# Sealed drive electromagnet for vibratory feeders

## Who needs it
Builders and repairers of vibratory bowl and track feeders. They need a fixed 120 V drive magnet, complete with cord, that bolts on and pulses a sprung steel armature. Bare coils fail from oil, chips and chafing.

## Fits into
- Bracket: flat, 50 mm wide, centred on two 3/8-16 UNC bolts 63.5 mm apart. Bolts enter 9.5 to 15.9 mm, tightened to 30 Nm.
- Armature: flat steel, 100 × 55 × 16 mm. Gap 0.9 mm on full wave, 1.5 mm on half wave.
- Space: 115 × 100 mm, and 85 mm from bracket to armature side. The cord can leave only past the bracket.
- Controller: 120 V, 60 Hz, full or half wave, adjustable firing, 5 A fuse.

## Targets
- Peak pull at least 900 N at 0.9 mm, full wave
- At most 4.5 A at that gap
- Continuous duty in 40 °C air; winding below 130 °C
- Withstands oil mist, coolant and metal chips
- At least 2 mm of solid insulation between live parts and the outside
- Earth path at most 0.1 ohm
- Cord reaches a terminal box 1.3 m away and holds a 156 N pull
- Mounting threads at least one bolt diameter long
- Working face flat within 0.1 mm, so feeler gauges can set the gap
- Mass at most 4 kg with cord

## Business
- 2,000 a year
- Factory cost at most $60; tooling at most $20,000
- Failed units are replaced whole

## Our shop
We make electrical equipment. We have machining, sheet-metal work, welding, coil winding, assembly and electrical test. Regular suppliers cover metal castings, forgings, pressings, powder metal, plastics, rubber, resins, plating and painting.

The designer's answer:

## What the pull demands

The force on a pole is B²A/2µ0. The armature limits the area A, and the gap sets the ampere-turns. The flux crosses the gap twice, so 0.9 mm costs as much as 1.8 mm of air.

Three load cases follow:

- **Running:** at least 900 N peak, 120 times a second on full wave.
- **Wrong setting:** a half-wave controller at the narrow gap. I allow 1.3 T over the final pole area of 3,226 mm²: 1.3² × 0.003226 / 2µ0 = 2,170 N. The steel joints are sized for 2,200 N. This assumes firing at 90° or later; fully on, the pull is higher and has still to be worked out.
- **Cord:** a 156 N pull.

## Getting the flux through a 16 mm armature

| Layout | Sized at the brief's limits | Result |
|---|---|---|
| Two-pole U core | At the same pole area, 900 N needs 0.84 T in the gap, and all the flux of one pole crosses the armature: 0.84 × 1,613 / (16 × 55) = 1.5 T | The 1.3 T of the wrong setting would saturate it |
| Round pot magnet | 55 mm diameter gives 2,376 mm². With half of that for winding, 900 N needs about 1.4 T in the gap | Too many ampere-turns |
| Three-pole E core | Flux divides, so the armature sees half as much: 0.77 T | Chosen |

The core size comes from standard laminations, because a special press tool would use up the tooling budget.

- **EI-100** at the same 50.8 mm stack has 56% of the winding room after clearances. The copper would run at about 6 A/mm².
- **EI-150** is 114 mm wide against a 100 mm armature. With a 12.7 mm plate it is 89 mm deep, over the limit.
- **EI-125** is 95.25 × 63.5 mm and fits. Its centre leg is 31.75 mm wide. The outer legs and yoke are 15.9 mm, since each carries half the flux.

## Turns, current and heat

The winding has 232 turns. Peak flux is 120 / (4.44 × 60 × 232) = 1.94 mWb. That is about 1.25 T in the centre leg, counting 49 mm of iron in the 50.8 mm stack.

I estimate 4 A at the set gap. Gap field is µ0 × 232 × 4 × √2 / 1.8 mm = 0.92 T, which gives about 1,080 N. The iron takes a share of the ampere-turns, so I expect about 1,030 N.

Wire of 1.25 mm has 1.23 mm² of copper, so it carries 3.3 A/mm². Eight layers at 1.32 mm make 10.6 mm. With a tenth for bulge I allow 11.6 mm, plus 0.4 mm of glass tape. This leaves 2 mm beside each outer leg for resin to flow in.

Hot copper loses about 15 W, and I allow 8 W for the iron. The block has about 0.044 m² of surface, so 23 / (0.044 × 11) = 48 K, or 88 °C in 40 °C air.

## Bolting to a stack of thin sheets

Threads cut into sheet edges would pry the sheets apart. A solid steel plate is therefore welded to the core's back, and the bolts enter that.

Flat bar of 12.7 mm leaves 11.7 mm of thread between its countersinks, against a 9.5 mm bolt. The next size down, 9.5 mm bar, would leave only 8.5 mm.

The longest bolts come 3.2 mm through the plate. Two 11 mm reliefs, 3.5 mm deep before the drill point, receive them. They take 7% of the yoke's section. A 19 mm bar would avoid them but add 0.24 kg.

Each end of the plate has a 3 mm bevel for a weld across every sheet. At 2,200 N the weld throats see 2,200 / (2 × 50.8 × 2.1) = 10 MPa. That is only the mean: bending at the weld's root, and its fatigue at 120 pulses a second, remain to be calculated.

## Keeping oil out and the cord in

A varnished coil would leave its leads exposed to chips and chafing. A moulded shell filled with resin would seal, but it needs another tool and another piece. The cost aim decides for epoxy cast directly round the magnet in an open split mould.

The cord leaves the back 34.5 mm from the bolt line, 4.5 mm clear of the bracket. A brass ring crimped on its jacket lies under 8.4 mm of resin. Even if only half the ring's shoulder bears, 156 N makes about 9 MPa.

The bobbin also does the work of holding wires during the pour. Its rear flange carries a fence between the live splices and the yoke, and a post with two saddles for the ring.

## Pieces and processes

| Piece | Material | Process and what it asks |
|---|---|---|
| Core | M270-35A, 0.35 mm | Stamped, stacked, seam-welded, drilled; poles ground last |
| Mounting plate | S235 | Sawn from 2 × 1/2 in bar, drilled, tapped, bevelled |
| Bobbin | PA6-GF30 V0 | Injection moulded; 0.6° draft, thin walls |
| Winding | Enamelled copper | Layer wound; soaked by the body's resin |
| Outer wrap | Glass cloth tape | Wound on before the coil leaves the winder |
| Resin body | Cast epoxy | Poured under vacuum; draft and round corners |

At 2,000 a year the bobbin justifies its own tool, because one moulding replaces separate insulators and cord supports. Bought parts are the M4 × 8 earth screw, toothed washer, ring lug, crimp ring, cable tie, sleeves and 3 × 16 AWG cord rated 600 V and 105 °C.

## Building it poles down

1. Stack and weld the core, drill the reliefs and weld on the plate.
2. Wind and tape the bobbin.
3. Crimp the ring on the cord, solder and sleeve the splices, then tie the ring to the post.
4. Glue the coil on the centre leg and screw down the earth lug.
5. Plug the bolt holes, stand the poles on a silicone pad, pour and cure.
6. Grind the poles parallel to the plate. They stand 0.4 mm above the resin, and 0.25 mm above its seam, so the wheel meets only steel.
7. Oil the bare steel; test insulation, earth and current.

## Check against the brief

| Target | Verdict |
|---|---|
| 900 N at 0.9 mm | About 1,030 N calculated; to be tested |
| 4.5 A at most | About 4 A estimated; to be tested |
| Half-wave use | Missed over the full range of firing: fully on, the core saturates. It suits only firing no earlier than 90°. Either the buyer accepts a controller with a fixed stop there, which is still to be asked, or the coil needs extra turns, tapped for half wave alone, since on full wave they would cut the pull below 900 N; room for them has still to be found. To be tested |
| Winding below 130 °C | Block about 88 °C at 4 A; heat run needed |
| Oil, coolant, chips | Live parts buried; sealing to be tested. Poles and plate face have only an oil film, which coolant washes off; they need a lasting coat, not yet chosen |
| 2 mm insulation | Met to the resin's surface: 2.2 mm plus the flange at the pole side. Toward the earthed centre leg and yoke there is only the bobbin, 0.8 mm at its thinnest, the fence's edge. That steel is bare outside, so the buyer must say whether the 2 mm applies there; if so, the bobbin's walls must grow |
| Earth 0.1 ohm | Cord core is 0.02 ohm; joints to be tested |
| Cord reach 1.3 m | Met: about 1.5 m outside the resin |
| Cord pull 156 N | To be tested |
| Thread one diameter long | Met: 11.7 mm. The shortest permitted bolt engages only about 9 mm of it. 30 Nm is met even so: 30 / (0.2 × 0.0095) = 15.8 kN on about 190 mm² of thread is 83 MPa, against about 135 MPa shear yield |
| Bracket and armature fit | Met: 63.5 mm bolt spacing; 95.25 × 50.8 mm pole face |
| Flat within 0.1 mm | Ground last; to be measured |
| Space | Met: 101.6 × 87.3 × 76.2 mm |
| 4 kg | Met: 3.1 kg plus about 0.2 kg of cord |
| $60 and $20,000 | Not costed; quotes for parts and tools are needed before release. Standard laminations, stock bar and the shell-less casting serve it |

The main weakness is overload. A wide gap raises the current. At 5.5 A, which a 5 A fuse can pass, the block would reach about 118 °C and exceed the cord's rating. The feeder needs an overload relay set to 4 A that opens by 4.8 A. Even there I estimate 101 °C, only 4 K below the cord's limit. That is too thin for an estimate, so overload protection is a need that the design misses. Before release the magnet needs a thermal cut-out in series with the line lead, which the model that follows doesn't have. Its opening temperature, its rating for this inductive load and its place among the splices have to be worked out. Only 17 K lies between the block at 4 A and the cord's limit, and the cut-out's tolerance and own heating must fit within that. The heat run must then prove that it stays closed at 4 A and opens before the cord's cores reach 105 °C.

design.py (build123d, millimetres) builds the pieces and their assembly, and ends with product, the parts list, where each made piece names the folder of its shop programs. Its other words: joins: how the copies of a body hold; after: joints that move first; flexible: thin and springy; cables: drawn only; order: each copy with the way it comes from, and how far; stands: false if it is held, hung or bolted down; mounted: what a wall, door or bench holds; along: threaded on before the wire is fixed; part_of: the larger machine; in_place: wound, tied or threaded where it sits; yearly: how many are made in a year; spec: the ratings, loads, sizes and flows of such a product; harnesses: wires and cables with their ends, holds and runs, cut to length.

FILE: design.py
"""Potted 120 V drive electromagnet for a vibratory feeder.

In the pieces X runs across the three poles, Y along the stack, and Z from the poles to the plate.
"""
from math import radians, tan

from build123d import *


INCH = 25.4
VOLTS, HERTZ, AMPS = 120, 60, 4  # full wave at a 0.9 mm gap; half wave at 1.5 mm, fired no earlier than 90 degrees

# Core: the E of a scrapless EI-125 lamination
LEG = 1.25 * INCH
WINDOW_W, WINDOW_L = LEG / 2, 1.5 * LEG
CORE_W, CORE_L = 3 * LEG, 2 * LEG
STACK, SHEET = 2 * INCH, 0.35
RELIEF_D, RELIEF_DEPTH, DRILL_POINT = 11, 3.5, 118  # room in the yoke for the tips of the bracket's bolts

# Mounting plate: 2 x 1/2 in flat bar
PLATE_T = INCH / 2
BOLT_D, BOLT_PITCH, BOLT_SPAN = 0.375 * INCH, INCH / 16, 2.5 * INCH  # 3/8-16 UNC; the bracket's bolts enter by 3/8 to 5/8 in
EDGE_BREAK = 0.5
DIMPLE_D = 4  # spot-drilled centre mark
WELD_BEVEL = 3  # groove for the weld along each side of the stack
EARTH_X, EARTH_Z, EARTH_THREAD, EARTH_HOLE = -31, 4.3, 9, 12  # earth thread in the buried edge

# Earth screw ISO 7045 M4x8, on a ring lug; under the lug a DIN 6797 washer bites into the plate
EARTH_D, EARTH_PITCH, EARTH_L, HEAD_D, HEAD_H = 4, 0.7, 8, 8, 3.1
WASHER_BORE, WASHER_T, LUG_T = 4.3, 0.5, 0.8

# Coil
BOBBIN_L, BOBBIN_WALL, BOBBIN_DRAFT = 45, 1.2, 0.6
LEG_PLAY, STACK_PLAY = 0.25, 0.5  # a side; the stack's height varies by a sheet
BORE_W, BORE_H = LEG + 2 * LEG_PLAY, STACK + 2 * STACK_PLAY
TUBE_Y = -BORE_H / 2 - BOBBIN_WALL
FLANGE_T, ROOT_R = 1.6, 0.4
SLOT_W, LEAD_X = 3, 10  # lead slots in the rear flange, down to the first layer
TURNS, WIRE_D = 8 * 29, 1.25  # eight layers of enamelled copper, IEC 60317 grade 1; 1.3 T in the centre leg
BUILD = 11.6  # the layers at 1.32 over their enamel, and a tenth for their bulge
WRAP_T = 0.4  # two layers of glass cloth tape
WINDING_L = BOBBIN_L - 2 * FLANGE_T
FLANGE_H = BUILD + WRAP_T  # the flanges stand above the bulged layers, and leave 2 mm for resin beside the outer legs

# On the bobbin's rear flange: a fence between the splices and the yoke, and a post with two saddles for the cord
FENCE_W, FENCE_H, FENCE_T = 56, 8, 0.9
POST_T, SADDLE_H, SADDLE_GAP = 1.6, 5, 4.8  # the cord's anchor lies between the saddles

# Resin body
BODY_W, BODY_H, BODY_L = 4 * INCH, 87, 74
SHOULDER_H, BULGE_W, BULGE_SLOPE = 62, 61.5, 8
CORNER_R, COVE_R, EDGE_R = 5, 8, 0.6
BODY_DRAFT = 0.6  # each way from the mould's seam at X = 0
SEAM_W, SEAM_H = 0.4, 0.15  # the fine ridge that this seam leaves
POLE_PROUD = 0.4
FIELD_D, FIELD_Z, FIELD_LINE, FIELD_DEPTH = 40, 42.5, 0.6, 0.3  # fine ring round the type field in one end wall
RIM_W, SINK = 3, 0.6  # the pouring surface's meniscus, as a flat step under its rim
PIT_D, PIT_Y = 3.5, 28.5  # small pit in that surface, across the plate from the cord

CORD_D, CORD_L, CORD_Y = 10, 60 * INCH, -34.5
ANCHOR_D, ANCHOR_BORE, ANCHOR_L, ANCHOR_Z = 12, 8.8, 4, 63  # ring as crimped into the jacket
POST_Y = CORD_Y + ANCHOR_D / 2
TIE_W, TIE_T, TIE_HEAD = 2.5, 1, 4  # cable tie round the ring and the post
JACKET_Z = 57.5  # the jacket ends as deep in the casting as the bend of its cores allows
SPLICE_X, SPLICE_Y, SPLICE_Z, TAPE_X = 15, -33.5, 49.3, 22  # the sleeved splices are taped to the rear flange
LEAD_D, LEAD_R = 2, 6.5  # each coil lead stands in a loop, long enough to remake its joint
START_Y, FINISH_Y = TUBE_Y - LEAD_D / 2, TUBE_Y - BUILD + LEAD_D / 2  # in the first and the last layer
LEAD_L, LIVE_L, EARTH_WIRE_L = 44, 20, 41  # free lengths inside the casting
EARTH_WAY = [(-6, -31, 50), (-13, -29, 58)]  # between the neutral splice and the fence
LOOPS = [
    (-109, 13, 8), (-121, 48, 11), (-103, 78, 25), (-74, 89, 46), (-50, 84, 74), (-35, 62, 101), (-27, 29, 117),
    (-28, -8, 119), (-41, -42, 109), (-58, -65, 86), (-72, -72, 52), (-81, -57, 19), (-89, -23, 10),
    (-103, 9, 23), (-104, 46, 31), (-84, 75, 46), (-61, 78, 74), (-47, 56, 102), (-43, 23, 119), (-49, -14, 122),
    (-64, -46, 108), (-79, -63, 79), (-88, -59, 43), (-95, -37, 14), (-114, -6, 6), (-131, 29, 8),
    (-129, 64, 20), (-110, 86, 44), (-91, 88, 77), (-84, 74, 111), (-85, 50, 139), (-92, 17, 155), (-100, -20, 153),
    (-104, -49, 132), (-105, -61, 96), (-108, -50, 60), (-122, -27, 33), (-129, 6, 19), (-121, 43, 23),
]
CORD_END, CORD_END_WAY = (-110, 71, 46), (0.2, 0.5, 0.85)
TAIL_END, TAIL_L = (-107, 80, 82), 38  # the three loose cores

POSE = Plane(origin=(0, 0, BODY_H / 2 + SEAM_H), x_dir=(0, -1, 0), z_dir=(-1, 0, 0))
PLATE_AT = Location((0, 0, CORE_L))
COIL_AT = Location((0, 0, WINDOW_L - BOBBIN_L / 2))
ANCHOR_AT = Location((0, CORD_Y, ANCHOR_Z))
EARTH_SEAT = Location((EARTH_X, -STACK / 2, EARTH_Z), (90, 0, 0))
WASHER_AT = PLATE_AT * EARTH_SEAT
LUG_AT = WASHER_AT * Location((0, 0, WASHER_T))
SCREW_AT = LUG_AT * Location((0, 0, LUG_T))
ABOVE = (Align.CENTER, Align.CENTER, Align.MIN)
BELOW = (Align.CENTER, Align.CENTER, Align.MAX)


def rise(run, angle):
    return run * tan(radians(angle))


def make_core():
    with BuildPart() as core:
        with BuildSketch(Plane.XZ):
            Rectangle(CORE_W, CORE_L, align=(Align.CENTER, Align.MIN))
            with GridLocations(LEG + WINDOW_W, 0, 2, 1):
                Rectangle(WINDOW_W, WINDOW_L, align=(Align.CENTER, Align.MIN), mode=Mode.SUBTRACT)
        extrude(amount=STACK / 2, both=True)
        with Locations((0, 0, CORE_L - RELIEF_DEPTH)), GridLocations(BOLT_SPAN, 0, 2, 1):
            Cylinder(RELIEF_D / 2, RELIEF_DEPTH, align=ABOVE, mode=Mode.SUBTRACT)
            Cone(0, RELIEF_D / 2, rise(RELIEF_D / 2, 90 - DRILL_POINT / 2), align=BELOW, mode=Mode.SUBTRACT)
    return core.part


def make_mounting_plate():
    with BuildPart() as plate:
        Box(CORE_W, STACK, PLATE_T, align=ABOVE)
        chamfer(plate.edges().group_by(Axis.Z)[0].filter_by(Axis.Y), WELD_BEVEL)
        chamfer(plate.edges().group_by(Axis.Z)[-1], EDGE_BREAK)
        with Locations((0, 0, PLATE_T)):
            Cone(0, DIMPLE_D / 2, DIMPLE_D / 2, align=BELOW, mode=Mode.SUBTRACT)
        with Locations(Pos(Z=PLATE_T), Rot(X=180)), GridLocations(BOLT_SPAN, 0, 2, 1):
            CounterSinkHole(BOLT_D / 2, BOLT_D / 2 + EDGE_BREAK, counter_sink_angle=90)
        with Locations(EARTH_SEAT):
            Hole((EARTH_D - EARTH_PITCH) / 2, EARTH_HOLE)
            CounterSinkHole(EARTH_D / 2, WASHER_BORE / 2, EARTH_THREAD, counter_sink_angle=90)
    return plate.part


def crowned(width, height, radius):
    """A rounded rectangle whose long sides have draft from the bobbin's parting at Y = 0."""
    x, y = width / 2, height / 2
    crown = x + rise(y, BOBBIN_DRAFT)
    with BuildSketch() as section:
        Polygon((crown, 0), (x, y), (-x, y), (-crown, 0), (-x, -y), (x, -y), align=None)
        fillet(section.vertices().filter_by(lambda corner: abs(corner.Y) > y / 2), radius)
    return section.sketch


def tube_section(build=0):
    """The outside of the bobbin's tube, or of what is wound on it to that build."""
    wall = BOBBIN_WALL + build
    return crowned(BORE_W + 2 * wall, BORE_H + 2 * wall, wall)


def upright(width, height, front, thickness):
    """A wall on the bobbin's rear flange, with its face at Y = front and draft on its back."""
    foot, top, back = BOBBIN_L / 2, BOBBIN_L / 2 + height, front + thickness
    with BuildPart() as wall:
        with BuildSketch(Plane.YZ):
            Polygon((front, foot), (back, foot), (back - rise(height, BOBBIN_DRAFT), top), (front, top), align=None)
        extrude(amount=width / 2, both=True)
    return wall.part


def make_bobbin():
    flange = tube_section(FLANGE_H)
    end, rim = BOBBIN_L / 2, FLANGE_H - TUBE_Y
    seat = ANCHOR_Z - WINDOW_L
    under_rim = WINDING_L / 2 + rise(rim, BOBBIN_DRAFT)
    with BuildPart() as bobbin:
        extrude(flange, amount=end)
        with BuildSketch(Plane.YZ):
            Polygon((-rim, 0), (rim, 0), (rim, under_rim), (0, WINDING_L / 2), (-rim, under_rim), align=None)
        extrude(amount=rim, both=True, mode=Mode.SUBTRACT)
        extrude(tube_section(), amount=end)
        fillet(bobbin.edges().filter_by(lambda edge: edge.center().Z > end - 2 * FLANGE_T and edge.is_interior), ROOT_R)
        with BuildSketch():
            RectangleRounded(BORE_W, BORE_H, ROOT_R)
        extrude(amount=end, taper=-BOBBIN_DRAFT, mode=Mode.SUBTRACT)
        mirror(about=Plane.XY)
        with BuildSketch(Plane.XZ.offset(-TUBE_Y)), Locations((0, end)):  # the slots, and draft on the flange before the fence
            Rectangle(2 * rim, FLANGE_T, align=(Align.CENTER, Align.MIN))
            with GridLocations(2 * LEAD_X, 0, 2, 1):
                Rectangle(SLOT_W, FLANGE_T + ROOT_R, align=(Align.CENTER, Align.MAX))
        extrude(amount=rim, taper=-BOBBIN_DRAFT, mode=Mode.SUBTRACT)
        add(upright(FENCE_W, FENCE_H, TUBE_Y, FENCE_T))
        add(upright(ANCHOR_D, seat + SADDLE_GAP / 2 + BOBBIN_WALL, POST_Y, POST_T))
        with BuildSketch(Plane.XZ.offset(-POST_Y)):
            with Locations((0, end + seat)), GridLocations(0, SADDLE_GAP + BOBBIN_WALL, 1, 2):
                Rectangle(ANCHOR_D, BOBBIN_WALL)
        extrude(amount=SADDLE_H, taper=BOBBIN_DRAFT)
        with Locations((0, CORD_Y, end)):
            Cylinder(CORD_D / 2, BOBBIN_L, align=ABOVE, mode=Mode.SUBTRACT)
        on_post = bobbin.edges().filter_by(Axis.X).filter_by_position(Axis.Y, POST_Y - ROOT_R, POST_Y + ROOT_R)
        fillet(on_post.filter_by(lambda edge: edge.is_interior), ROOT_R)
    return bobbin.part


def wound_layer(inside, outside):
    with BuildPart() as layer:
        with BuildSketch():
            add(tube_section(outside))
            add(tube_section(inside), mode=Mode.SUBTRACT)
        extrude(amount=WINDING_L / 2, both=True)
    return layer.part


def make_winding():
    with BuildPart() as winding:
        add(wound_layer(0, BUILD))
        eyes = [end.inner_wires()[0] for end in winding.faces().filter_by(Axis.Z)]
        fillet(ShapeList(eyes).edges(), WIRE_D / 2)
    return winding.part


def make_outer_wrap():
    return wound_layer(BUILD, FLANGE_H)


def make_earth_screw():
    with BuildPart() as screw:
        Cylinder(HEAD_D / 2, HEAD_H, align=ABOVE)
        fillet(screw.edges().sort_by(Axis.Z)[-1], HEAD_H / 2)
        Cylinder(EARTH_D / 2, EARTH_L, align=BELOW)
    return screw.part


def make_lock_washer():
    with BuildPart() as washer:
        Cylinder(HEAD_D / 2, WASHER_T, align=ABOVE)
        Hole(WASHER_BORE / 2)
    return washer.part


def make_cord_anchor():
    with BuildPart() as ring:
        Cylinder(ANCHOR_D / 2, ANCHOR_L)
        Hole(ANCHOR_BORE / 2)
    return ring.part


def make_cable_tie():
    post_back = ANCHOR_D / 2 + POST_T - rise(ANCHOR_Z + TIE_W / 2 - WINDOW_L, BOBBIN_DRAFT)
    with BuildPart() as tie:
        with BuildSketch():
            Circle(ANCHOR_D / 2 + TIE_T)
            Rectangle(ANCHOR_D + 2 * TIE_T, post_back + TIE_T, align=(Align.CENTER, Align.MIN))
            offset(amount=-TIE_T, mode=Mode.SUBTRACT)
        extrude(amount=TIE_W / 2, both=True)
        with Locations(((ANCHOR_D + TIE_HEAD) / 2, 0)):
            Box(TIE_HEAD, TIE_HEAD, TIE_HEAD)
    return tie.part


def cast_in():
    """What stands in the mould, each unit as the resin meets it."""
    with BuildPart() as coil:  # with the glue in its bore and behind its fence; the winding lies open at the lead slots
        extrude(tube_section(FLANGE_H), amount=BOBBIN_L / 2, both=True)
        with Locations((0, TUBE_Y, WINDING_L / 2)), GridLocations(2 * LEAD_X, 0, 2, 1):
            Box(SLOT_W, FLANGE_H, FLANGE_T, align=(Align.CENTER, Align.MAX, Align.MIN), mode=Mode.SUBTRACT)
        add(upright(FENCE_W, FENCE_H, TUBE_Y, 2 * BOBBIN_WALL))
        add(make_bobbin())
    with BuildPart() as plate:
        Box(CORE_W, STACK, PLATE_T, align=ABOVE)
        with GridLocations(BOLT_SPAN, 0, 2, 1):  # the plugged reliefs
            Cylinder(RELIEF_D / 2, 2 * RELIEF_DEPTH, align=BELOW)
    with BuildPart() as earth:
        Cylinder(HEAD_D / 2, LUG_T + WASHER_T, align=BELOW)
        add(make_earth_screw())
    with BuildPart() as cord:
        with Locations((0, CORD_Y, JACKET_Z)):
            Cylinder(CORD_D / 2, CORE_L + PLATE_T - JACKET_Z, align=ABOVE)
        with Locations(ANCHOR_AT):
            add([make_cord_anchor(), make_cable_tie()])
            # The resin in the crevices round the saddles is not drawn
            Box(ANCHOR_D, -CORD_Y - STACK / 2, SADDLE_GAP + 2 * BOBBIN_WALL, align=(Align.CENTER, Align.MIN, Align.CENTER))
    return {"core": make_core(), "plate": PLATE_AT * plate.part, "coil": COIL_AT * coil.part,
            "earth": SCREW_AT * earth.part, "cord": cord.part}


def body_outline():
    """A shoulder beside each outer leg, and a bulge over each end of the winding."""
    top, shoulder = BODY_H / 2, SHOULDER_H / 2
    foot = BULGE_W / 2 + rise(top - shoulder, BULGE_SLOPE)
    corners = [(BODY_W / 2, shoulder - rise(BODY_W / 2 - foot, BODY_DRAFT)), (foot, shoulder),
               (BULGE_W / 2, top - rise(BULGE_W / 2, BODY_DRAFT))]
    with BuildSketch() as outline:
        Polygon((0, 0), (BODY_W / 2, 0), *corners, (0, top), align=None)
        for corner, radius in zip(corners, (CORNER_R, COVE_R, CORNER_R)):
            fillet(outline.vertices().sort_by_distance(corner)[0], radius)
        mirror(about=Plane.YZ)
        mirror(about=Plane.XZ)
    return outline.sketch


def make_resin_body():
    with BuildPart() as body:
        with BuildSketch(Plane.XY.offset(POLE_PROUD)):
            add(body_outline())
        extrude(amount=BODY_L - POLE_PROUD)
        fillet(body.faces().filter_by(Axis.Z).edges(), EDGE_R)
        with BuildSketch(Plane.YZ), Locations((0, BODY_L - SINK)):
            Rectangle(BODY_H + 2 * SEAM_H, BODY_L - SINK - POLE_PROUD + SEAM_H, align=(Align.CENTER, Align.MAX))
            fillet(vertices().group_by(Axis.Y)[0], EDGE_R + SEAM_H)
        extrude(amount=SEAM_W / 2, both=True)
        with BuildSketch(Plane.XY.offset(BODY_L)):
            add(body_outline())
            offset(amount=-RIM_W)
            Rectangle(BODY_W, STACK, mode=Mode.SUBTRACT)
        extrude(amount=-SINK, mode=Mode.SUBTRACT)
        with Locations((0, PIT_Y, BODY_L - SINK)):
            Sphere(PIT_D / 2, mode=Mode.SUBTRACT)
        with BuildSketch(Plane.YZ.offset(BODY_W / 2)), Locations((0, FIELD_Z)):
            Circle(FIELD_D / 2)
            Circle(FIELD_D / 2 - FIELD_LINE, mode=Mode.SUBTRACT)
        extrude(amount=-FIELD_DEPTH, mode=Mode.SUBTRACT)
        # The resin also closes round the cores, splices and lug, whose room is not cut out
        for insert in cast_in().values():
            add(insert, mode=Mode.SUBTRACT)
    return body.part


def at(*point):
    return tuple(POSE.from_local_coords(point))


def way(*direction):
    return tuple(POSE.from_local_coords(direction) - POSE.origin)


def cord_way(steps=120):
    line = Spline(at(0, CORD_Y, BODY_L), *LOOPS, CORD_END, tangents=[way(0, 0, 1), CORD_END_WAY], tangent_scalars=(1, 1))
    return [list(line @ (step / steps)) for step in range(1, steps)]


def lead_loop(side, y):
    """From the tape on a splice, up and back over it to the slot where the lead leaves the winding at y."""
    places = [(TAPE_X + LEAD_R, SPLICE_Y, LEAD_R), (TAPE_X, SPLICE_Y, 2 * LEAD_R), (LEAD_X + LEAD_R, y, 2 * LEAD_R), (LEAD_X, y, LEAD_R)]
    return [at(side * across, along, SPLICE_Z + up) for across, along, up in places]


if __name__ == "__main__":
    assembly = Compound(children=[
        Location(POSE) * make_core(),  # Core-1
        Location(POSE) * PLATE_AT * make_mounting_plate(),  # Mounting plate-1
        Location(POSE) * COIL_AT * make_bobbin(),  # Bobbin-1
        Location(POSE) * COIL_AT * make_winding(),  # Winding-1
        Location(POSE) * COIL_AT * make_outer_wrap(),  # Outer wrap-1
        Location(POSE) * WASHER_AT * make_lock_washer(),  # Lock washer-1
        Location(POSE) * SCREW_AT * make_earth_screw(),  # Earth screw-1
        Location(POSE) * ANCHOR_AT * make_cord_anchor(),  # Cord anchor-1
        Location(POSE) * ANCHOR_AT * make_cable_tie(),  # Cable tie-1
        Location(POSE) * make_resin_body(),  # Resin body-1
    ])

product = {
    "name": "Vibratory feeder electromagnet, 120 V",
    "yearly": 2000,
    "part_of": "vibratory feeder",
    "pieces": {
        "Core": {"folder": "core", "material": "electrical steel M270-35A", "finish": "bright ground steel"},
        "Mounting plate": {"folder": "mounting_plate", "material": "mild steel S235", "finish": "bright steel"},
        "Bobbin": {"folder": "bobbin", "material": "PA6-GF30 V0", "finish": "#e6e0cc plastic"},
        "Winding": {"folder": "winding", "material": "copper winding", "finish": "copper"},
        "Outer wrap": {"folder": "outer_wrap", "material": "insulation winding", "finish": "#f0ecdf plastic"},
        "Resin body": {"folder": "resin_body", "material": "cast epoxy", "finish": "#43443f plastic"},
        "Earth screw": {"bought": f"ISO7045 M{EARTH_D}x{EARTH_L}"},
        "Lock washer": {"bought": "toothed lock washer DIN 6797 A 4.3", "material": "spring steel", "finish": "zinc steel", "grams": 0.2},
        "Cord anchor": {"bought": "crimp ring for 10 mm cable", "material": "brass C260", "finish": "brass", "grams": 1.8},
        "Cable tie": {"bought": f"heat-stabilised cable tie 100 x {TIE_W}", "material": "PA6", "finish": "black plastic", "grams": 0.2,
                      "flexible": True},
    },
    "joins": [
        ["Mounting plate-1", "Core-1", "weld"],  # TIG in the plate's bevels, across every sheet, dressed flush
        ["Bobbin-1", "Core-1", "glue"],  # quick epoxy fills the play round the centre leg and behind the fence, and holds the coil up for the pour
        ["Winding-1", "Bobbin-1", "glue"],  # wound tight, then bonded by the resin that soaks it
        ["Outer wrap-1", "Winding-1", "glue"],  # the tape's own adhesive
        ["Cable tie-1", "Bobbin-1", "tie"], ["Cable tie-1", "Cord anchor-1", "tie"],
        *[["Resin body-1", insert, "overmould"] for insert in ("Core-1", "Mounting plate-1", "Bobbin-1", "Outer wrap-1", "Cord anchor-1")],
    ],
    "order": [
        {"put": ["Core-1"]},
        {"put": ["Mounting plate-1"], "from": way(0, 0, 1), "travel": 20},
        {"group": "coil", "steps": [
            {"put": ["Bobbin-1"]},
            {"put": ["Winding-1"], "in_place": "wound"},
            {"put": ["Outer wrap-1"], "in_place": "wound"},
            {"put": ["Cord anchor-1"], "from": way(0, -1, 0), "travel": 20},  # crimped on the cord, which is spliced on at the bench
            {"put": ["Cable tie-1"], "in_place": "tied"},
        ]},
        {"put": ["@coil"], "from": way(0, 0, -1), "travel": 80},
        {"put": ["Lock washer-1"], "from": way(0, -1, 0), "travel": 20},
        {"put": ["Earth screw-1"], "from": way(0, -1, 0), "travel": 25},
        {"put": ["Resin body-1"], "in_place": "poured"},
    ],
    "harnesses": [{
        "name": "Supply cord",
        "after": "Cord anchor-1",
        "ends": {
            "start": {"on": "Winding-1", "by": "lead", "at": at(LEAD_X, START_Y, WINDOW_L - FLANGE_T), "out": way(0, 0, 1)},
            "finish": {"on": "Winding-1", "by": "lead", "at": at(-LEAD_X, FINISH_Y, WINDOW_L - FLANGE_T), "out": way(0, 0, 1)},
            # Soldered laps, each in a heat-shrink sleeve
            "line": {"by": "splice", "at": at(SPLICE_X, SPLICE_Y, SPLICE_Z), "along": way(1, 0, 0)},
            "neutral": {"by": "splice", "at": at(-SPLICE_X, SPLICE_Y, SPLICE_Z), "along": way(-1, 0, 0)},
            "earth": {"on": "Lock washer-1", "after": "Lock washer-1", "by": "ring M4", "at": at(*LUG_AT.position),
                      "out": way(1, 0, 0), "row": way(0, -1, 0)},
            "inner": {"by": "strip", "at": at(0, CORD_Y, JACKET_Z), "along": way(0, 0, -1)},
            "outer": {"by": "strip", "at": CORD_END, "along": CORD_END_WAY},
            # To the feeder's controller: switch, fuse, and a 4 A overload relay, which opens by 4.8 A if the gap is set too wide
            "supply": {"by": "open", "at": TAIL_END, "out": [0, 0, -1], "row": [1, 1, 0], "pitch": 4},
        },
        "holds": {
            "anchor": {"by": "Cord anchor-1", "at": at(*ANCHOR_AT.position), "along": way(0, 0, 1)},
            "line tape": {"by": "tape", "on": "Bobbin-1", "at": at(TAPE_X, SPLICE_Y, SPLICE_Z), "along": way(1, 0, 0)},
            "neutral tape": {"by": "tape", "on": "Bobbin-1", "at": at(-TAPE_X, SPLICE_Y, SPLICE_Z), "along": way(-1, 0, 0)},
        },
        "runs": [
            ["inner", LIVE_L, "line", TAPE_X - SPLICE_X, "line tape"],
            ["inner", LIVE_L, "neutral", TAPE_X - SPLICE_X, "neutral tape"],
            {"via": ["line tape", LEAD_L, *lead_loop(1, START_Y), "start"], "dressed": True},
            {"via": ["neutral tape", LEAD_L, *lead_loop(-1, FINISH_Y), "finish"], "dressed": True},
            ["inner", EARTH_WIRE_L, *[at(*point) for point in EARTH_WAY], "earth"],
            {"via": ["inner", ANCHOR_Z - JACKET_Z, "anchor", CORD_L, *cord_way(), "outer"], "dressed": True},
            ["outer", TAIL_L, "supply"],
        ],
        "wires": [
            ["L", "start.1", "line.1", "AWG16 PTFE brown", AMPS],
            ["N", "finish.1", "neutral.1", "AWG16 PTFE brown", AMPS],
            # The cord's three cores run unbroken through the jacket; only what stands out of it is listed
            ["L", "line.1", "inner.1", "AWG16 black", AMPS], ["L", "outer.1", "supply.1", "AWG16 black", AMPS],
            ["N", "neutral.1", "inner.2", "AWG16 white", AMPS], ["N", "outer.2", "supply.2", "AWG16 white", AMPS],
            ["PE", "earth.1", "inner.3", "AWG16 green"], ["PE", "outer.3", "supply.3", "AWG16 green"],
        ],
        "cables": [{"kind": "3x1.31 grey STOW 600 V cable", "d": CORD_D, "from": "inner", "to": "outer", "amps": AMPS}],
    }],
    "spec": {
        "volts": VOLTS,
        "watts": 23,  # copper and iron loss; most of the 480 VA is reactive
        "size": [CORE_L + PLATE_T, BODY_W, BODY_H],
        "grams": 3100,  # size and mass without the cord
        "mates": [["Mounting plate-1", "3/8-16"], ["Mounting plate-1", f"holes {BOLT_SPAN}"]],
        "loads": [{"on": "Core-1", "newtons": 2200, "way": way(0, 0, -1), "at": at(0, 0, 0)},  # upper bound: 4 A half wave at 0.9 mm
                  {"on": "Cord anchor-1", "newtons": 156, "way": way(0, 0, 1), "at": at(*ANCHOR_AT.position)}],  # pull on the cord
    },
    "stands": False,
    "mounted": ["Mounting plate-1"],
}
